**Background**

Builders of motor drives and of wind and solar converters need a chopper module: a power semiconductor module with one high-side IGBT switch, the diode that carries the load current while the switch is off, and a temperature sensor. The converter's heat sink, power bars and driver board already exist. The module is bolted in once and never opened.

**Goals**

- Carry 1000 A continuously from a DC link of up to 1200 V, in the 1700 V class.
- Keep the chips at or below 150 °C with the sink face at 80 °C.
- Make 20,000 a year.

**Constraints**

Positions are in mm from the centre of the heat sink's hole pattern: x across, y along, z up from the sink.

- Heat sink: 14 M5 holes, seven a row at 39 pitch, rows 73 apart, with 10 mm washers.
- Power bars: six M8 bolts at x 0, faces at z 38. Minus at y -107 and -33, plus at -70 and 4, output at 41 and 59. Bolts reach 14 mm below the face.
- Driver board: seven M4 screws at x ±36.5, faces at z 25, reaching 7 mm below. At x -36.5: emitter y 103, gate 92, collector 53. At x +36.5: diode anode 103 and 92, sensor 25 and 14.
- Footprint at most 280 x 100 mm; mass at most 1.5 kg.
- Live parts to heat sink: 4 kV for one minute.
- Outside surface distance: 20 mm from any terminal to the module's mounting metal, and 30 mm between power terminals of unlike polarity, which also need 15 mm of air.
- An upward pull of 100 N on any power terminal, through a bar that stays level.
- Surroundings from -40 to 125 °C, in a dusty cabinet.

# The design

**What the brief fixes**

The heights decide most of this module. Between the sink at z 0 and the power faces at z 38 I need a heat path, the circuit, three conductors, insulation, and room for bolts that reach down to z 24. The washers leave 63 mm between the screw rows, so the circuit gets a room 55 mm wide inside its walls.

The load cases are 1000 A without pause, 1200 V between poles, 4 kV to the sink, a 100 N pull, and heating from -40 to 125 °C.

**Heat and circuit**

1. **Six substrates, one between each pair of mounting screws.** One ceramic for the whole circuit would be about 235 mm long. Copper grows some 12 ppm/K more than aluminium nitride, so over 165 K its ends would shift 118 × 12e-6 × 165 = 0.23 mm against the plate, through solder 0.2 mm thick. A tile of 48 x 37 mm shifts 0.05 mm. Six tiles at 39 mm pitch stand 2 mm apart.

2. **200 A chips, one switch and one chopper diode a tile.** Each set adds up to 1200 A. A tile carries 1000 / 6 = 167 A. Ten 0.5 mm aluminium wires on each IGBT carry 17 A apiece, and eight on each chopper diode carry 21 A. A 50 A diode beside each IGBT keeps reverse voltage off it.

3. **Aluminium nitride, 0.5 mm, with 0.3 mm copper on both faces.** The ceramic is the solid insulation to the sink. At about 2 V, an 18 x 12 mm IGBT gives off 333 W. Without spreading, the drop through the ceramic is 333 × 0.0005 / (170 × 216e-6) = 4.5 K. Alumina, at 24 W/mK, would take 32 K here and 48 K under the smaller chopper diode, which would then pass 150 °C.

4. **A 3 mm copper baseplate.** It adds 12 K by the same sum. A 5 mm plate would spread heat better, but it adds about 370 g and takes the module to 1.6 kg.

5. **A separate gate loop.** Gate and sense rails run along each tile and are linked by wires. Each IGBT has its own 8.2 ohm resistor, against ringing between parallel chips, and its own sense wire, which keeps most of the load current out of the gate return.

**Three conductors in one narrow room**

6. **Busbars stacked flat, not side by side.** Three 16 mm bars side by side would cover nearly the whole 55 mm room and hide the places where their feet are welded. They would also enclose a larger loop, and at turn-off only 500 V lies between the link and the chips' limit. I stack the webs at z 8, 11 and 14, each 1.5 mm thick with 1.5 mm between faces. Moulded spacers of 1.1 mm keep them apart.

7. **Tabs from one edge, six feet from the other.** The feet stand outside the webs and upright tabs, so the welding tool reaches them from above. The plus bar's legs lean at 60°: its web is only 3.7 mm above its feet, between centrelines, and two square bends of 2.25 mm centreline radius need 4.5 mm.

8. **Folded tabs over loose nuts, not threaded inserts in the lid.** An insert that sits slightly below the tab would pull on the plastic as the bolt is tightened. Here the bolt draws the nut against the copper tab. The tabs stand upright while the lid passes over them, then fold over the nuts. A hexagonal pocket stops each nut from turning. Blind wells end 16.5 mm below the M8 faces and 8.5 mm below the M4 faces.

**A case that weaves between the screws**

9. **Frame and lid, not one cover.** The driver terminals need wire bonds after the walls are on, so the frame stays open at the top. Its lobes fill the spaces between 13 mm screw recesses. Four lobes rise as towers under the driver terminals.

10. **Grooves where the surface path is short.** Power tabs of unlike polarity are 19 mm apart. Three grooves, 11 mm deep and cut right across the ridge, force the path down, under and up: 11 + 15 + 11 = 37 mm. Ribs round the outer part of each tower lengthen the path to the baseplate there.

11. **Soft gel, with air above.** Gel to z 17.5 covers the top busbar by 2 mm. It swells about 0.1 % per kelvin, so 14.5 mm of depth rises 1.45 mm over 100 K. The lid leaves 1.5 mm, and the hollow ridge gives more.

12. **Eight snap hooks hold the lid.** Each bends 0.6 mm over a length of 13 mm, a strain of 1.5 × 1.2 × 0.6 / 13² = 0.6 %, which glass-filled PPS, breaking at about 1.5 %, can take once.

**How each family is made**

- **Baseplate:** pierced and blanked copper, drilled and countersunk for the case screws, nickel plated. The screw heads sit 0.6 mm below the sink face.
- **Busbars and driver terminals:** stamped from copper strip and nickel plated. One thickness a part and inner bend radii of one thickness suit the dies.
- **Frame, lid and spacers:** injection-moulded PPS with 40 % glass, for heat and stiffness. Walls carry 0.75° of draft. The frame is moulded round its seven terminals; slides form the tower ribs and free the lid's barbs.
- **Substrate copper:** blanked, left bare and brazed to the tiles.
- **Labels:** die-cut polyester film.

**Bought parts**

- Aluminium nitride tiles, IGBT and diode dies, gate resistors, and a 5 kohm thermistor
- Aluminium wire of 0.5 and 0.3 mm, and tin-antimony preforms
- Six M8 and seven M4 nuts, and eight 3 x 10 thread-forming screws
- Silicone adhesive and potting gel

**Order of assembly**

1. Braze copper to the tiles, solder on the chips, and bond their wires.
2. Solder the six substrates to the baseplate and bond the links.
3. Stack plus bar, spacer, minus bar, spacer and output bar; weld the feet ultrasonically.
4. Lay the adhesive bead, set the frame on it, and screw it from below to hold it during the cure.
5. Bond the driver terminals.
6. Pour the gel, snap the lid on while it is liquid, and cure.
7. Drop the nuts in, fold the tabs, test and label.

**Check against the brief**

- **1000 A, 1200 V link, 1700 V class:** the chips are rated for it, at 1200 A in all, as long as no tile takes more than 200 A against its even share of 167 A. That sharing, busbar heating and the turn-off spike are to be tested. The minus and output webs each carry four feet's current at their worst section: 667 A / 24 mm² = 28 A/mm².
- **150 °C chips:** to be tested. The sum is worst under a 12 x 12 mm chopper diode that carries the load almost without pause. Without spreading, the ceramic takes 333 × 0.0005 / (170 × 144e-6) = 7 K, the plate 12 × 216 / 144 = 18 K, the solder under the tile 333 × 0.0002 / (50 × 144e-6) = 9 K and the two foils 4 K. That gives 80 + 7 + 18 + 9 + 4 = 118 °C and leaves 32 K for the chip and its own solder, the grease on the sink and switching loss. With alumina's 48 K it would be 159 °C. Aluminium nitride costs more, cracks more easily and grows less with heat than alumina, so the chips' temperature, the solder's life and the tiles' soundness after welding and cycling must be tested.
- **20,000 a year:** the processes suit it, and rest mainly on dies, moulds and automatic bonding. The pace isn't shown: each module takes 155 bond wires and 18 foot welds, whose cycle times have to be worked out.
- **Mounting, bar and driver positions:** met, with 13 mm recesses for the 10 mm washers.
- **Bolt reach:** met, 16.5 mm against 14 and 8.5 mm against 7.
- **Footprint:** met, 250 x 89 mm against 280 x 100.
- **Mass:** met, 1.25 kg against 1.5.
- **4 kV:** to be tested. At the tile's edge the path to the plate is about 2 mm, under gel.
- **Surface to mounting metal:** met, about 23 mm against 20 at the driver terminals, the worst place: 3 mm across the tower's top and 20 mm down its side. The installer's screw heads stand nearer, at about 17 mm through air with a 5 mm head on a washer.
- **Between power terminals:** met, 37 mm over the surface against 30, and 19 mm through air against 15.
- **100 N pull:** to be tested after a change, and the weakest point. One 8 mm output leg alone would see 100 × 11.25 / (8 × 1.5² / 6) = 375 MPa, above the yield of half-hard copper. The feet must share the load, and their welds must resist peeling. If only the two legs beside the output tab share it, a pull at y 59 puts 100 × 31 / 39 = 79 N on the nearer one. That is 298 MPa, still past yield, so these two legs must be widened before release. At 12 mm the nearer one would see 199 MPa. The output leg at y -11 must stay at 8 mm, as it stands only 2 mm from a plus tab.
- **-40 to 125 °C:** to be tested by cycling.
- **Dust:** the grooves and ribs allow for it. The case is not hermetic, so damp can reach the gel.

The thermistor's pads are 1.5 mm from copper at minus potential, with only gel between. Its circuit needs further insulation before anyone can touch it. The module has none, so its data sheet must call both sensor terminals live, and the buyer must say whether the existing driver board insulates them.

design.py (build123d, millimetres) builds the pieces and their assembly, and ends with product, the parts list, where each made piece names the folder of its shop programs. Its other words: joins: how the copies of a body hold; order: each copy with the way it comes from, and how far; stands: false if it is held, hung or bolted down; mounted: what a wall, door or bench holds; part_of: the larger machine; in_place: wound, tied or threaded where it sits; yearly: how many are made in a year; spec: the ratings, loads, sizes and flows of such a product.

FILE: design.py
"""IGBT chopper module, 1700 V, 1000 A: a high-side switch and its diode on six parallel substrates, with a thermistor.

Switch on:  plus tabs > plus busbar > plus islands > IGBTs > power wires > output islands > output busbar > wide tab.
Switch off: minus tabs > minus busbar > minus islands > power wires > chopper diodes > output islands > output busbar.
Gate:       terminal > gate rails > resistors > gate wires > IGBTs, and back by sense wires > sense rails > terminal.
"""
from collections import namedtuple
from math import radians, tan

from build123d import *


LENGTH, WIDTH, HEIGHT = 250, 89, 38
WALL, THIN_WALL, DRAFT, PLAY = 2, 1.5, 0.75, 0.3
CORNER_R, INNER_R, EDGE_R = 2.5, 1, 0.5
SLOPE = tan(radians(DRAFT))

# Baseplate: the heat sink face has 14 holes for M5 (ISO 273) on the package's 39 x 73 grid
BASE_W, BASE_L, BASE_T, BASE_R = 86, 247, 3, 4
TILES, PITCH, ROW_X, MOUNT_D = 6, 39, 36.5, 5.5
MOUNTS = [(k - TILES / 2) * PITCH for k in range(TILES + 1)]
CELLS = [y + PITCH / 2 for y in MOUNTS[:-1]]  # a substrate and two lobes at each
SCREWS = [(side, CELLS[k]) for side in (-1, 1) for k in (0, 2, 3, 5)]  # from below
SCREW_D, SCREW_L, SCREW_HEAD, SCREW_HOLE, SCREW_SUNK = 3, 10, 5.6, 3.6, 0.6
SCREW_PITCH, SCREW_RECESS = 1.1, (2.6, 0.6, 2.4)

# Case frame
SKIRT_Z, FRAME_Z, RECESS_W = 1, 20, 13
LOBE_W, WAIST_X = PITCH - RECESS_W, ROW_X - RECESS_W / 2
TOWERS, TOWER_Z = [(-1, CELLS[5]), (-1, CELLS[4]), (1, CELLS[5]), (1, CELLS[3])], 23
RIBS, RIB_Z, RIB_PITCH, RIB_GAP, RIB_DEPTH, RIB_REACH = 4, 13.5, 3, 1.5, 1, 11.5
ROOM_X, ROOM_L, LEDGE_X, LEDGE_Z = 27.5, 243, 24.8, 7
SEAL_W, SEAL_T = 1.4, 0.6
TOWER_CORE, TOWER_CORE_L, TOWER_ROOF = (31.5, 42), 21, 19
BOSS_D, BOSS_Z, PILOT_D = 6.5, 14, 2.7

# Auxiliary terminals take M4 screws (ISO 273) and carry signals only
# Tower by tower: emitter and gate; collector; two on the diode's anode; two for the thermistor
AUX_T, AUX_W, AUX_Z, AUX_HOLE = 1, 8, 25, 4.5
AUX_RISER, AUX_TIP, AUX_OFF, SEAT_W = 29.5, 42, 5.5, 9.6
AUX = [(side, y + way * AUX_OFF) for (side, y), ways in zip(TOWERS, ((1, -1), (-1,), (1, -1), (1, -1))) for way in ways]

# Captive ISO 4032 nuts, each over a blind well for the bolt's tip
Nut = namedtuple("Nut", "d flats height pocket seat_z well_z")
M4 = Nut(4, 7, 3.2, pocket=7.2, seat_z=20.6, well_z=16.5)
M8 = Nut(8, 13, 6.8, pocket=13.3, seat_z=29.5, well_z=21.5)

# Lid
DECK_Z, RIDGE_W, RIDGE_L, RIDGE_Y, RIDGE_Z = 21, 30, 196, -25.5, 36
GROOVES, GROOVE_W, GROOVE_PITCH, GROOVE_Z = 3, 3, 6, 25
SPIGOT_X, SPIGOT_L, SPIGOT_Z = 27.4, 242, DECK_Z - WALL
CUP_WALL, REST_W, SLOT_PLAY = 1.8, 17, 0.5
HOOKS = [(side, y) for side in (-1, 1) for y in MOUNTS[::2]]
HOOK_W, HOOK_T, HOOK_END_T, HOOK_END_Z, BARB, BARB_Z = 6, 1.2, 0.85, 4, 0.75, 6
CATCH_W, CATCH_DEPTH, CATCH_Z = 8, 0.9, 6.3

# Busbars: the power faces take M8 bolts (ISO 273)
BAR_T, RISER_X, TAB_W, TAB_TIP, TAB_HOLE, TAB_R = 1.5, 11.25, 18, 9.5, 9, 0.8
TAB_PITCH, FIRST_TAB, OUTPUT_Y = 37, -107, 50
DC_TABS = [FIRST_TAB + k * TAB_PITCH for k in range(4)]
BOLTS = [*DC_TABS, OUTPUT_Y - TAB_W / 2, OUTPUT_Y + TAB_W / 2]
WEB_W, WEB_L = 16, 236  # stacked close for low inductance
FOOT_TIP = 16.8  # six feet share the current, cool the web and take the pull on the tabs
Bar = namedtuple("Bar", "side tabs tab_w web_z leg_angle foot_y foot_w")
PLUS = Bar(-1, DC_TABS[1::2], TAB_W, web_z=8, leg_angle=60, foot_y=-10, foot_w=14)  # poles, webs and feet
MINUS = Bar(-1, DC_TABS[::2], TAB_W, web_z=11, leg_angle=90, foot_y=8.5, foot_w=16)
OUTPUT = Bar(1, [OUTPUT_Y], 2 * TAB_W, web_z=14, leg_angle=90, foot_y=MINUS.foot_y, foot_w=8)
BARS = (PLUS, MINUS, OUTPUT)
SPACER_L, SPACER_T, PEG_Y, PEG_D, PEG_H, PEG_HOLE = 190, 1.1, 88, 3.2, 0.9, 4

# Substrate, about its middle: copper on both faces of an aluminium nitride tile
TILE_W, TILE_L, TILE_T, FOIL_T = 48, 37, 0.5, 0.3  # the tile is the solid insulation between circuit and base, for 4 kV
RIM, BACK_RIM = 1, 1.5  # bare ceramic, under gel
BACK, SOLDER_T = (TILE_W - 2 * BACK_RIM, TILE_L - 2 * BACK_RIM), 0.2
BACK_Z = BASE_T + SOLDER_T
TILE_Z = BACK_Z + FOIL_T
TRACK_Z = TILE_Z + TILE_T
COPPER_Z = TRACK_Z + FOIL_T
PLUS_ISLAND, MINUS_ISLAND, OUTPUT_ISLAND = (34, 15), (13, 18), (22, 18)
PLUS_AT, MINUS_AT, OUTPUT_AT = (0, PLUS.foot_y), (13, MINUS.foot_y), (-6, OUTPUT.foot_y)
RAIL_W, RAIL_L, GATE_X, SENSE_X = 2, TILE_L - 2 * RIM, -22, -19.2
PAD_L, PAD_X, PAD_Y, NTC_TILE = 7, -GATE_X, 4.3, 3

# Chips and bond wires
CHIP_T, IGBT, INVERSE, CHOPPER, RESISTOR, NTC = 0.2, (18, 12), (5, 11), (12, 12), (1.6, 1.6), (1.6, 3.2, 0.8)
IGBT_AT, INVERSE_AT, CHOPPER_AT = (-5.5, -10), (7, -10), (-2.5, 11)
CHIP_Z = COPPER_Z + CHIP_T
POWER_D, SIGNAL_D, BOND_L, LOOP_H = 0.5, 0.3, 1.2, 1.5
IGBT_WIRES, INVERSE_WIRES, CHOPPER_WIRES, WIRE_PITCH = 10, 3, 8, 1.2  # 21 A a wire at most
STITCH, POWER_SPAN, INVERSE_SPAN, LINK_SPAN = 6, 14, 5.6, 7
EMITTER_X, GATE_PAD_X, SENSE_Y, FOOT_BOND_X, ISLAND_BOND_X = -5, -12, -13.5, 25.7, 16
ANODE_TURN = -40  # the anode terminal's wire lands beyond the minus busbar's foot
GEL_Z = 17.5  # the air above takes up its expansion

# Labels, left blank
LABEL_T, LABEL_W, TOP_LABEL_L, END_LABEL_L = 0.1, 10, 72, 51
TOP_LABEL_AT, END_LABEL_Z = (-23, -82), 10.5


def sided(places, x=0, z=0):
    """Places along the two long sides, each with its x pointing outward."""
    return [Location((side * x, y, z), (0, 0, 90 - 90 * side)) for side, y in places]


def on_tiles(x, y, z, turn=0):
    """The same place on each substrate."""
    return [Location((x, cell + y, z), (0, 0, turn)) for cell in CELLS]


def block(x0, x1, length, z0, z1, radius=INNER_R):
    """A rounded block, of these sizes at z0 and drafted toward z1."""
    with BuildPart() as part:
        with BuildSketch():
            RectangleRounded(x1 - x0, length, radius)
        extrude(amount=abs(z1 - z0), taper=DRAFT)
    return Plane(((x0 + x1) / 2, 0, z0), (1, 0, 0), (0, 0, z1 - z0)) * part.part


def post(across, z0, z1, hexagon=False):
    """A round or six-sided post, of this size at z0 and drafted toward z1."""
    with BuildPart() as part:
        with BuildSketch():
            RegularPolygon(across / 2, 6, major_radius=False) if hexagon else Circle(across / 2)
        extrude(amount=abs(z1 - z0), taper=DRAFT)
    return Plane((0, 0, z0), (1, 0, 0), (0, 0, z1 - z0)) * part.part


def nut_pocket(nut, top, wall=0):
    """A nut's pocket with the bolt's well; with a wall, the cup round them."""
    with BuildPart() as part:
        add(post(nut.pocket + 2 * wall, top, nut.seat_z - wall, hexagon=True))
        add(post(nut.d + 2 * (PLAY + SLOPE * nut.d + wall), top, nut.well_z - wall))
    return part.part


def plan(inset=0):
    """The case from above: six lobes a side, screw recesses between them, open corners."""
    with BuildSketch() as sketch:
        Rectangle(2 * (WAIST_X - inset), LENGTH - 2 * inset)
        Rectangle(WIDTH - 2 * inset, TILES * PITCH)
        with GridLocations(2 * ROW_X + RECESS_W, PITCH, 2, len(MOUNTS)):
            SlotCenterToCenter(RECESS_W, RECESS_W + 2 * inset, mode=Mode.SUBTRACT)
        across, along = sketch.vertices().group_by(Axis.X), sketch.vertices().group_by(Axis.Y)
        fillet(across[0] + across[-1] + along[0] + along[-1], CORNER_R - inset)
    return sketch.sketch


def strip(points, t, width):
    """Sheet metal along a centre line, bent at an inner radius of one thickness, with a round-cornered tip."""
    with BuildPart() as part:
        with BuildLine(Plane.XZ) as path:
            FilletPolyline(*points, radius=1.5 * t)
        with BuildSketch(Plane(path.line @ 0, (0, 1, 0), path.line % 0)):
            Rectangle(width, t)
        sweep()
        fillet(part.edges().filter_by(Axis.Z).sort_by_distance(path.line @ 1)[:2], TAB_R)
    return part.part


def foil(width, length, t=FOIL_T):
    with BuildPart() as part:
        with BuildSketch():
            RectangleRounded(width, length, EDGE_R)
        extrude(amount=t)
    return part.part


def make_baseplate():
    with BuildPart() as part:  # flat, without its bow of some hundredths
        with BuildSketch():
            RectangleRounded(BASE_W, BASE_L, BASE_R)
            with GridLocations(2 * ROW_X, PITCH, 2, len(MOUNTS)):
                Circle(MOUNT_D / 2, mode=Mode.SUBTRACT)
        extrude(amount=BASE_T)
        with Locations(*[place * Rot(X=180) for place in sided(SCREWS, ROW_X)]):
            CounterSinkHole(SCREW_HOLE / 2, SCREW_HEAD / 2 + SCREW_SUNK, counter_sink_angle=90)
    return part.part


def make_auxiliary_terminal():
    low, high = LEDGE_Z - AUX_T / 2, AUX_Z - AUX_T / 2
    with BuildPart() as part:
        add(strip([(LEDGE_X, low), (AUX_RISER, low), (AUX_RISER, high), (AUX_TIP, high)], AUX_T, AUX_W))
        with Locations((ROW_X, 0, AUX_Z)):
            Hole(AUX_HOLE / 2)
    return part.part


def tower_grooves():
    """The gaps between the creepage ribs that run round the towers."""
    with BuildPart() as part:
        with BuildSketch(*[Plane(place * Rot(90, 0, 90)) for place in sided(TOWERS, WIDTH / 2, RIB_Z)]):
            with GridLocations(RIB_PITCH, 0, RIBS, 1):
                Trapezoid(RIB_GAP, RIB_REACH, 90 - DRAFT, align=(Align.CENTER, Align.MIN))
        extrude(amount=LOBE_W / 2 + WALL + RIB_DEPTH, both=True)
        extrude(plan(RIB_DEPTH), TOWER_Z, mode=Mode.SUBTRACT)
    return part.part


def screw_boss(root, tip):
    """A boss with its pilot hole from below, tied to both walls of its lobe by a rib."""
    with BuildPart() as part:
        add(block(ROOM_X + INNER_R, WIDTH / 2 - THIN_WALL, THIN_WALL, root, tip, PLAY))
        with Locations((ROW_X, 0)):
            add(post(BOSS_D, root, tip))
            add(post(PILOT_D, BASE_T, max(root, tip) - THIN_WALL), mode=Mode.SUBTRACT)
    return part.part


def room(top):
    """The inside of the frame, up to this height."""
    half, length = ROOM_X + SLOPE * (top - BASE_T), ROOM_L - 2 * SLOPE * (FRAME_Z - top)
    return block(-half, half, length, top, BASE_T)


def make_case_seal():
    """The bead of adhesive, as it cures in the rebate round the foot of the frame's wall."""
    with BuildPart() as part:
        add(block(-ROOM_X - SEAL_W, ROOM_X + SEAL_W, ROOM_L + 2 * SEAL_W, BASE_T, BASE_T + SEAL_T, CORNER_R))
        add(room(FRAME_Z), mode=Mode.SUBTRACT)
    return part.part


def make_case_frame():
    lobes = [(side, y) for side in (-1, 1) for y in CELLS if (side, y) not in TOWERS]
    with BuildPart() as part:
        with BuildSketch(Plane.XY.offset(BASE_T)):
            add(plan())
        extrude(amount=FRAME_Z - BASE_T, taper=DRAFT)
        with BuildSketch(Plane.XY.offset(SKIRT_Z)):  # skirt round the baseplate
            add(plan())
            Rectangle(BASE_W + 2 * PLAY, BASE_L + 2 * PLAY, mode=Mode.SUBTRACT)
        extrude(amount=BASE_T - SKIRT_Z)
        with Locations(*sided(TOWERS)):
            add(block(ROOM_X, WIDTH / 2, LOBE_W, BASE_T, TOWER_Z, CORNER_R))
        add(room(FRAME_Z), mode=Mode.SUBTRACT)
        with Locations(*sided(lobes)):  # cored from above
            add(block(ROOM_X + WALL, WIDTH / 2 - WALL, LOBE_W - 2 * WALL, FRAME_Z, BASE_T), mode=Mode.SUBTRACT)
        with Locations(*sided(TOWERS)):  # cored from below; a ledge bears the terminals' feet for bonding
            add(block(*TOWER_CORE, TOWER_CORE_L, BASE_T, TOWER_ROOF), mode=Mode.SUBTRACT)
            add(block(LEDGE_X, ROOM_X + INNER_R, TOWER_CORE_L, BASE_T, LEDGE_Z, EDGE_R))
        with Locations(*sided([at for at in SCREWS if at in lobes])):
            add(screw_boss(BASE_T, BOSS_Z))
        with Locations(*sided([at for at in SCREWS if at in TOWERS])):
            add(screw_boss(TOWER_ROOF, BASE_T))
        with Locations(*sided(AUX)):  # a raised seat with its nut under each terminal
            add(block(AUX_RISER + 1.5 * AUX_T, AUX_TIP + EDGE_R, SEAT_W, TOWER_Z, AUX_Z - AUX_T))
            add(make_auxiliary_terminal(), mode=Mode.SUBTRACT)
        with Locations(*sided(AUX, ROW_X)):
            add(post(M4.d + 2 * (PLAY + THIN_WALL), TOWER_ROOF, M4.well_z - THIN_WALL))
            add(nut_pocket(M4, AUX_Z - AUX_T), mode=Mode.SUBTRACT)
        with Locations(*sided(HOOKS, ROOM_X)):  # catches for the lid's hooks
            add(block(-CATCH_DEPTH, CATCH_DEPTH, CATCH_W, BASE_T, CATCH_Z, PLAY), mode=Mode.SUBTRACT)
        add([make_case_seal(), tower_grooves()], mode=Mode.SUBTRACT)
    return part.part


def hook():
    """A tapered snap arm under the lid; its barb points outward and has a sloping lead-in."""
    with BuildPart() as part:
        with BuildSketch(Plane.XZ):
            Polygon((0, SPIGOT_Z), (-HOOK_T, SPIGOT_Z), (-HOOK_END_T, HOOK_END_Z), (0, HOOK_END_Z),
                    (BARB, BARB_Z - EDGE_R), (BARB, BARB_Z), (0, BARB_Z), align=None)
        extrude(amount=HOOK_W, both=True)
        add(block(-HOOK_W, HOOK_W, HOOK_W, FRAME_Z, BASE_T), mode=Mode.INTERSECT)  # draft on its sides
    return part.part


def make_lid():
    half, roof = RIDGE_W / 2, RIDGE_Z - WALL
    between = [y + TAB_PITCH / 2 for y in DC_TABS]
    with BuildPart() as part:
        with BuildSketch(Plane.XY.offset(FRAME_Z)):  # the rim lies on the frame
            add(plan(SLOPE * (FRAME_Z - BASE_T)))
        extrude(amount=DECK_Z - FRAME_Z)
        fillet(part.edges().group_by(Axis.Z)[-1], EDGE_R)
        with BuildSketch(Plane.XY.offset(FRAME_Z)):  # notches round the towers
            with Locations(*sided(TOWERS, WIDTH / 2)):
                RectangleRounded(WIDTH - 2 * SPIGOT_X, LOBE_W + PLAY, CORNER_R)
                Rectangle(WIDTH - 2 * (WAIST_X + CORNER_R), PITCH)
        extrude(amount=WALL, mode=Mode.SUBTRACT)
        with BuildSketch(Plane.XY.offset(SPIGOT_Z)):
            RectangleRounded(2 * SPIGOT_X, SPIGOT_L, INNER_R)
        extrude(amount=FRAME_Z - SPIGOT_Z)
        with Locations((0, RIDGE_Y)):
            add(block(-half, half, RIDGE_L, DECK_Z, RIDGE_Z, CORNER_R))
        deck, crown = part.faces().filter_by(Plane.XY).sort_by(Axis.Z)[-2:]
        fillet(deck.inner_wires()[0].edges() + crown.edges(), EDGE_R)
        with BuildPart(mode=Mode.SUBTRACT) as hollow:  # the ridge is hollow, with a wall round each group of grooves
            with Locations((0, RIDGE_Y)):
                add(block(WALL - half, half - WALL, RIDGE_L - 2 * WALL, SPIGOT_Z, roof))
            with Locations(*[(0, y) for y in between]):
                add(block(-half, half, TAB_PITCH - TAB_W - 4 * PLAY, roof, GROOVE_Z - THIN_WALL), mode=Mode.SUBTRACT)
            fillet(hollow.edges().group_by(Axis.Z)[-1], EDGE_R)
        with BuildSketch(Plane.YZ) as grooves:  # creepage grooves between the power faces
            with Locations(*[(y, RIDGE_Z) for y in between]), GridLocations(GROOVE_PITCH, 0, GROOVES, 1):
                Trapezoid(GROOVE_W, RIDGE_Z - GROOVE_Z, 90 - DRAFT, rotation=180, align=(Align.CENTER, Align.MIN))
            fillet(grooves.vertices().group_by(Axis.Y)[0], INNER_R)
        extrude(amount=RIDGE_W, both=True, mode=Mode.SUBTRACT)
        with Locations(*[(0, y) for y in BOLTS]):  # a rest round each nut bears the folded tab
            add(block(-REST_W / 2, REST_W / 2, REST_W, RIDGE_Z, HEIGHT - BAR_T))
            add(nut_pocket(M8, roof, CUP_WALL))
            add(nut_pocket(M8, HEIGHT - BAR_T), mode=Mode.SUBTRACT)
        with BuildSketch(Plane.XY.offset(roof)):  # slots that pass the upright tabs
            for bar in BARS:
                with Locations(*[(bar.side * RISER_X, y) for y in bar.tabs]):
                    Rectangle(BAR_T + 2 * SLOT_PLAY, bar.tab_w + 2 * SLOT_PLAY)
        extrude(amount=WALL, both=True, mode=Mode.SUBTRACT)
        with Locations(*sided(HOOKS, SPIGOT_X)):
            add(hook())
    return part.part


def busbar(bar):
    """A flat web, with tabs that rise from one edge and a leg to each substrate from the other."""
    edge, riser = bar.side * WEB_W / 2, bar.side * RISER_X
    low, mid, high = COPPER_Z + BAR_T / 2, bar.web_z + BAR_T / 2, HEIGHT - BAR_T / 2
    lean = bar.side * (mid - low) / 2 / tan(radians(bar.leg_angle))
    with BuildPart() as part:
        with BuildSketch(Plane.XY.offset(bar.web_z)):
            Rectangle(WEB_W, WEB_L)
            with GridLocations(0, 2 * PEG_Y, 1, 2):
                Circle(PEG_HOLE / 2, mode=Mode.SUBTRACT)
        extrude(amount=BAR_T)
        with Locations(*[(0, y) for y in bar.tabs]):
            add(strip([(edge, mid), (riser, mid), (riser, high), (-bar.side * TAB_TIP, high)], BAR_T, bar.tab_w))
        with Locations(*on_tiles(0, bar.foot_y, 0)):
            add(strip([(-edge, mid), (lean - riser, mid), (-lean - riser, low), (-bar.side * FOOT_TIP, low)], BAR_T, bar.foot_w))
        roots = part.edges().filter_by(Axis.Z).filter_by(lambda e: abs(abs(e.center().X) - WEB_W / 2) < 0.01)
        fillet(roots.sort_by(Axis.Y)[2:-2], TAB_R)
        with Locations(*[(0, y, HEIGHT) for y in BOLTS]):
            Hole(TAB_HOLE / 2, BAR_T)
    return part.part


def make_plus_busbar():
    return busbar(PLUS)


def make_minus_busbar():
    return busbar(MINUS)


def make_output_busbar():
    return busbar(OUTPUT)


def make_spacer():
    with BuildPart() as part:
        add(block(-WEB_W / 2, WEB_W / 2, SPACER_L, 0, SPACER_T, CORNER_R))
        with GridLocations(0, 2 * PEG_Y, 1, 2):
            add(post(PEG_D, 0, -PEG_H))
            add(post(PEG_D, SPACER_T, SPACER_T + PEG_H))
    return part.part


# The substrate's copper is blanked and then brazed on, where a ceramics works etches it
def make_back_foil():
    return foil(*BACK)


def make_plus_island():
    return foil(*PLUS_ISLAND)


def make_minus_island():
    return foil(*MINUS_ISLAND)


def make_output_island():
    return foil(*OUTPUT_ISLAND)


def make_control_rail():
    return foil(RAIL_W, RAIL_L)


def make_thermistor_pad():
    return foil(RAIL_W, PAD_L)


def make_top_label():
    return foil(LABEL_W, TOP_LABEL_L, LABEL_T)


def make_end_label():
    return foil(END_LABEL_L, LABEL_W, LABEL_T)


def make_chip(width, length, t=CHIP_T):
    with BuildPart() as part:
        Box(width, length, t, align=(Align.CENTER, Align.CENTER, Align.MIN))
    return part.part


def make_bond_wire(d, *bonds):
    """Wire off the spool, from a wedge bond at the origin in a loop to each further bond (distance, rise)."""
    axis, half = 0.45 * d, BOND_L / 2  # the wedge flattens the wire a little
    points = [(-half, axis), (half, axis)]
    for x, rise in bonds:
        start, z = points[-1]
        run = (x - half - start) / 4
        top = z + min(LOOP_H, run)
        points += [(start + run, top), (x - half - run, top), (x - half, rise + axis), (x + half, rise + axis)]
    with BuildPart() as part:
        with BuildLine(Plane.XZ) as path:
            FilletPolyline(*points, radius=2 * d)
        with BuildSketch(Plane(path.line @ 0, (0, 0, 1), path.line % 0)):
            Circle(d / 2)
        sweep()
    return part.part


def make_wire_row(count, *bonds):
    """Parallel power wires, each bonded by itself"""
    with BuildPart() as part:
        with GridLocations(0, WIRE_PITCH, 1, count):
            add(make_bond_wire(POWER_D, *bonds))
    return part.part


def make_nut(nut):
    with BuildPart() as part:
        with BuildSketch():
            RegularPolygon(nut.flats / 2, 6, major_radius=False)
            Circle(nut.d / 2, mode=Mode.SUBTRACT)
        extrude(amount=nut.height)
    return part.part


def make_case_screw():
    head, shank = SCREW_HEAD / 2, SCREW_D / 2
    with BuildPart() as part:
        with BuildSketch(Plane.XZ):
            Polygon((0, 0), (head, 0), (shank, head - shank), (shank, SCREW_L), (0, SCREW_L), align=None)
        revolve()
        with PolarLocations(0, 2, angular_range=180):  # the cross recess as two plain slots
            Box(*SCREW_RECESS, mode=Mode.SUBTRACT)
    return part.part


def make_gel(contents):
    with BuildPart() as part:
        add(room(GEL_Z))  # it leaves the hooks' catches empty
        add(contents, mode=Mode.SUBTRACT)
    return part.part

if __name__ == "__main__":
    emitter_row, anode_row = (make_wire_row(count, (STITCH, 0), (POWER_SPAN, -CHIP_T)) for count in (IGBT_WIRES, CHOPPER_WIRES))
    inverse_row = make_wire_row(INVERSE_WIRES, (INVERSE_SPAN, 0))
    gate_wire = make_bond_wire(SIGNAL_D, (GATE_PAD_X - GATE_X, 0))
    sense_wire = make_bond_wire(SIGNAL_D, (GATE_PAD_X - SENSE_X, -CHIP_T))

    link_wire = make_bond_wire(SIGNAL_D, (LINK_SPAN, 0))
    short_wire, middle_wire, long_wire = (make_bond_wire(SIGNAL_D, (FOOT_BOND_X - abs(x), COPPER_Z - LEDGE_Z))
                                          for x in (GATE_X, SENSE_X, ISLAND_BOND_X))
    emitter, gate, collector, anode, _, *sensor = (place * Rot(Z=180) for place in sided(AUX, FOOT_BOND_X, LEDGE_Z))
    links = [place for x in (GATE_X, SENSE_X) for place in on_tiles(x, (PITCH - LINK_SPAN) / 2, COPPER_Z, 90)[:-1]]
    links.append(Location((FOOT_BOND_X, CELLS[5] - LINK_SPAN / 2, LEDGE_Z), (0, 0, 90)))  # ties the two anode terminals
    in_gel = []

    def potted(copy):
        """A copy that the gel is poured round."""
        in_gel.append(copy)
        return copy

    def wired(copy):  # a wire's hollow in the gel is a plain box
        potted(Solid.from_bounding_box(copy.bounding_box()))
        return copy

    assembly = Compound(children=[
        Location() * make_baseplate(),  # Baseplate-1
        potted(Location() * make_case_frame()),  # Case frame-1
        potted(Location() * make_lid()),  # Lid-1
        potted(Location() * make_plus_busbar()),  # Plus busbar-1
        potted(Location() * make_minus_busbar()),  # Minus busbar-1
        potted(Location() * make_output_busbar()),  # Output busbar-1
        *[potted(Location((0, 0, bar.web_z + BAR_T)) * make_spacer()) for bar in (PLUS, MINUS)],  # Spacer
        *[potted(place * make_auxiliary_terminal()) for place in sided(AUX)],  # Auxiliary terminal
        *[Location((0, y, M8.seat_z)) * make_nut(M8) for y in BOLTS],  # Power nut
        *[place * make_nut(M4) for place in sided(AUX, ROW_X, M4.seat_z)],  # Auxiliary nut
        *[place * make_case_screw() for place in sided(SCREWS, ROW_X, SCREW_SUNK)],  # Case screw
        Location() * make_case_seal(),  # Case seal-1
        *[potted(place * foil(*BACK, SOLDER_T)) for place in on_tiles(0, 0, BASE_T)],  # Solder preform
        *[potted(place * make_back_foil()) for place in on_tiles(0, 0, BACK_Z)],  # Back foil
        *[potted(place * make_chip(TILE_W, TILE_L, TILE_T)) for place in on_tiles(0, 0, TILE_Z)],  # Ceramic tile
        *[potted(place * make_plus_island()) for place in on_tiles(*PLUS_AT, TRACK_Z)],  # Plus island
        *[potted(place * make_minus_island()) for place in on_tiles(*MINUS_AT, TRACK_Z)],  # Minus island
        *[potted(place * make_output_island()) for place in on_tiles(*OUTPUT_AT, TRACK_Z)],  # Output island
        *[potted(place * make_control_rail()) for place in on_tiles(GATE_X, 0, TRACK_Z)],  # Gate rail
        *[potted(place * make_control_rail()) for place in on_tiles(SENSE_X, 0, TRACK_Z)],  # Sense rail
        *[potted(Location((PAD_X, CELLS[NTC_TILE] + y, TRACK_Z)) * make_thermistor_pad()) for y in (PAD_Y, -PAD_Y)],  # Thermistor pad
        potted(Location((PAD_X, CELLS[NTC_TILE], COPPER_Z)) * make_chip(*NTC)),  # Thermistor-1
        *[potted(place * make_chip(*IGBT)) for place in on_tiles(*IGBT_AT, COPPER_Z)],  # IGBT chip
        *[potted(place * make_chip(*INVERSE)) for place in on_tiles(*INVERSE_AT, COPPER_Z)],  # Antiparallel diode
        *[potted(place * make_chip(*CHOPPER)) for place in on_tiles(*CHOPPER_AT, COPPER_Z)],  # Chopper diode
        *[potted(place * make_chip(*RESISTOR)) for place in on_tiles(GATE_X, IGBT_AT[1], COPPER_Z)],  # Gate resistor
        *[wired(place * emitter_row) for place in on_tiles(EMITTER_X, IGBT_AT[1] - STITCH / 2, CHIP_Z, 90)],  # Emitter wire row
        *[wired(place * inverse_row) for place in on_tiles(*INVERSE_AT, CHIP_Z, 180)],  # Antiparallel wire row
        *[wired(place * anode_row) for place in on_tiles(CHOPPER_AT[0] - STITCH / 2, CHOPPER_AT[1], CHIP_Z)],  # Anode wire row
        *[wired(place * gate_wire) for place in on_tiles(GATE_X, IGBT_AT[1], CHIP_Z)],  # Gate wire
        *[wired(place * sense_wire) for place in on_tiles(GATE_PAD_X, SENSE_Y, CHIP_Z, 180)],  # Sense wire
        *[wired(place * link_wire) for place in links],  # Link wire
        *[wired(place * short_wire) for place in (gate, *sensor)],  # Short terminal wire
        wired(emitter * middle_wire),  # Middle terminal wire-1
        *[wired(place * long_wire) for place in (collector, anode * Rot(Z=ANODE_TURN))],  # Long terminal wire
        Location() * make_gel(in_gel),  # Gel-1
        Location((*TOP_LABEL_AT, DECK_Z)) * make_top_label(),  # Top label-1
        Location((0, SLOPE * (END_LABEL_Z - BASE_T) - LENGTH / 2, END_LABEL_Z), (90 - DRAFT, 0, 0)) * make_end_label(),  # End label-1
    ])


def copies(*names, count=TILES):
    return [f"{name}-{k + 1}" for name in names for k in range(count)]


def soldered(carrier, *names):
    return [[a, b, "solder"] for name in names for a, b in zip(copies(name), copies(carrier))]


def bonded(wire, ends):
    return [[f"{wire}-{k}", end, "weld"] for k, pair in enumerate(ends, 1) for end in pair]


def made(material, finish, *names, **more):
    return {name: {"folder": name.lower().replace(" ", "_"), "material": material, "finish": finish, **more} for name in names}


def bought(what, material, finish, *names, **more):
    return {name: {"bought": what, "material": material, "finish": finish, **more} for name in names}


def put(*names, way=(0, 0, 1), travel=10):
    return {"put": names, "from": way, "travel": travel}


def substrate(k):
    """One substrate is built aside: copper brazed to the tile, chips soldered on, wires bonded."""
    pads, sensor = (PADS, ["Thermistor-1"]) if k == NTC_TILE else ([], [])
    return {"group": f"substrate {k + 1}", "steps": [
        {"put": [f"Ceramic tile-{k + 1}"]}, put(f"Back foil-{k + 1}", way=(0, 0, -1)), put(*copies(*TRACKS)[k::TILES], *pads),
        put(*copies(*CHIPS)[k::TILES], *sensor), put(*copies(*ROWS, "Gate wire", "Sense wire")[k::TILES])]}


TRACKS = ("Plus island", "Minus island", "Output island", "Gate rail", "Sense rail")
CHIPS = ("IGBT chip", "Antiparallel diode", "Chopper diode", "Gate resistor")
ROWS = ("Emitter wire row", "Antiparallel wire row", "Anode wire row")
PADS, TERMINALS = copies("Thermistor pad", count=2), copies("Auxiliary terminal", count=len(AUX))
LINKS = [copies(rail)[k:k + 2] for rail in ("Gate rail", "Sense rail") for k in range(TILES - 1)] + [TERMINALS[3:5]]
SILICON = "silicon with aluminium-copper pads and a silver back"

product = {
    "name": "IGBT power module, 1700 V 1000 A chopper",
    "yearly": 20000,
    "pieces": {
        **made("copper", "#b8ad98 nickel", "Baseplate"),  # half-hard and oxygen-free, as are busbars and terminals
        **made("PPS-GF40", "#302e30 plastic", "Case frame", "Lid", "Spacer"),
        **made("copper", "#8a836a nickel", "Plus busbar", "Minus busbar", "Output busbar", "Auxiliary terminal", set=True),
        **made("copper", "copper", "Back foil", "Plus island", "Minus island", "Output island", "Thermistor pad"),
        **made("copper", "copper", "Gate rail", "Sense rail", folder="control_rail"),
        **made("PET", "white plastic", "Top label", "End label"),  # self-adhesive, heat-stabilised polyester film for 150 C
        "Power nut": {"bought": "ISO4032 M8"},
        "Auxiliary nut": {"bought": "ISO4032 M4"},
        **bought("countersunk thread-forming screw for plastics 3 x 10, cross recess", "steel", "zinc steel", "Case screw",
                 threads=[{"male": True, "d": SCREW_D, "pitch": -SCREW_PITCH, "from": [0, 0, SCREW_D / 2], "to": [0, 0, SCREW_L]}]),
        **bought("aluminium nitride ceramic tile 48 x 37 x 0.5", "ceramic", "grey ceramic", "Ceramic tile"),
        **bought("IGBT die 1700 V 200 A", SILICON, "grey", "IGBT chip"),
        **bought("diode die 1700 V 50 A", SILICON, "grey", "Antiparallel diode"),
        **bought("fast diode die 1700 V 200 A", SILICON, "grey", "Chopper diode"),
        **bought("bondable chip resistor 8.2 ohm", SILICON, "grey", "Gate resistor"),
        **bought("NTC thermistor 5 kohm 5%, 1206", "ceramic", "black", "Thermistor"),
        **bought("aluminium bonding wire 0.5 mm", "aluminium", "aluminium", *ROWS),
        **bought("aluminium bonding wire 0.3 mm", "aluminium", "aluminium", "Gate wire", "Sense wire", "Link wire",
                 "Short terminal wire", "Middle terminal wire", "Long terminal wire"),
        **bought("tin-antimony solder preform 45 x 34 x 0.2", "tin alloy", "tin", "Solder preform"),
        **bought("room-curing silicone adhesive, dispensed as a bead", "silicone", "grey rubber", "Case seal"),
        **bought("two-part silicone potting gel", "silicone", "clear", "Gel"),
    },
    "joins": [
        *soldered("Ceramic tile", "Back foil", *TRACKS), *[[pad, f"Ceramic tile-{NTC_TILE + 1}", "solder"] for pad in PADS],
        # soft solder, reflowed; its film under the chips, of a higher-melting alloy, has no thickness
        *soldered("Plus island", "IGBT chip", "Antiparallel diode"), *soldered("Output island", "Chopper diode"),
        *soldered("Gate rail", "Gate resistor"), *[["Thermistor-1", pad, "solder"] for pad in PADS],
        *soldered("Solder preform", "Back foil"), *[[preform, "Baseplate-1", "solder"] for preform in copies("Solder preform")],
        *[[f"{pole} busbar-1", island, "weld"] for pole in ("Plus", "Minus", "Output") for island in copies(f"{pole} island")],
        *bonded("Emitter wire row", zip(copies("IGBT chip"), copies("Output island"))),
        *bonded("Antiparallel wire row", zip(copies("Antiparallel diode"), copies("IGBT chip"))),
        *bonded("Anode wire row", zip(copies("Chopper diode"), copies("Minus island"))),
        *bonded("Gate wire", zip(copies("Gate resistor"), copies("IGBT chip"))),
        *bonded("Sense wire", zip(copies("IGBT chip"), copies("Sense rail"))),
        *bonded("Link wire", LINKS),
        *bonded("Short terminal wire", [(TERMINALS[1], "Gate rail-6"), *zip(TERMINALS[5:], PADS)]),
        *bonded("Middle terminal wire", [(TERMINALS[0], "Sense rail-6")]),
        *bonded("Long terminal wire", [(TERMINALS[2], "Plus island-5"), (TERMINALS[3], "Minus island-6")]),
        # the case
        *[["Case frame-1", terminal, "overmould"] for terminal in TERMINALS], ["Lid-1", "Case frame-1", "snap"],
        # the seal is itself the frame's glue; seal and gel stick to all that they cure on
        ["Case frame-1", "Baseplate-1", "glue"], ["Case seal-1", "Baseplate-1", "glue"], ["Gel-1", "Baseplate-1", "glue"],
        ["Top label-1", "Lid-1", "glue"], ["End label-1", "Case frame-1", "glue"],
    ],
    "order": [
        *map(substrate, range(TILES)),
        {"put": ["Baseplate-1"]},
        put(*copies("Solder preform")),
        *[put(f"@substrate {k + 1}") for k in range(TILES)],
        put(*copies("Link wire", count=len(LINKS) - 1)),
        *[put(name, travel=60) for name in ("Plus busbar-1", "Spacer-1", "Minus busbar-1", "Spacer-2", "Output busbar-1")],
        {"group": "frame", "steps": [{"put": TERMINALS}, put("Case frame-1", travel=40)]},  # moulded round them, not pushed on
        {"put": ["Case seal-1"], "in_place": "poured"},  # dispensed as a paste, which the frame presses to shape
        put("@frame", travel=60),
        put(*copies("Case screw", count=len(SCREWS)), way=(0, 0, -1), travel=15),
        put(*copies("Short terminal wire", count=3), "Middle terminal wire-1", *copies("Long terminal wire", count=2), f"Link wire-{len(LINKS)}", travel=60),
        {"put": ["Gel-1"], "in_place": "poured"},
        put("Lid-1", travel=60),  # the tabs still stand upright and the gel is still liquid
        put(*copies("Power nut", count=len(BOLTS)), *copies("Auxiliary nut", count=len(AUX)), travel=40),
        put("Top label-1", travel=20),
        put("End label-1", way=(0, -1, 0)),
    ],
    "stands": False,
    "mounted": ["Baseplate-1"],
    "part_of": "power converter",
    "spec": {"size": [LENGTH, WIDTH, HEIGHT], "grams": 1250, "celsius": [-40, 125],
             "volts": 1700,  # what it blocks; its supply is a DC link of 1200 V at most
             # the pull comes through a bolted-on bar, which keeps the tab level
             "loads": [{"on": "Minus busbar-1", "newtons": 100, "way": [0, 0, 1], "at": [0, FIRST_TAB, HEIGHT]}],
             "hot": {chip: 150 for chip in copies("IGBT chip", "Chopper diode")},
             "mates": [["Power nut-1", "M8"], ["Auxiliary nut-1", "M4"], ["Baseplate-1", "holes 39"], ["Baseplate-1", "holes 73"]]},
}
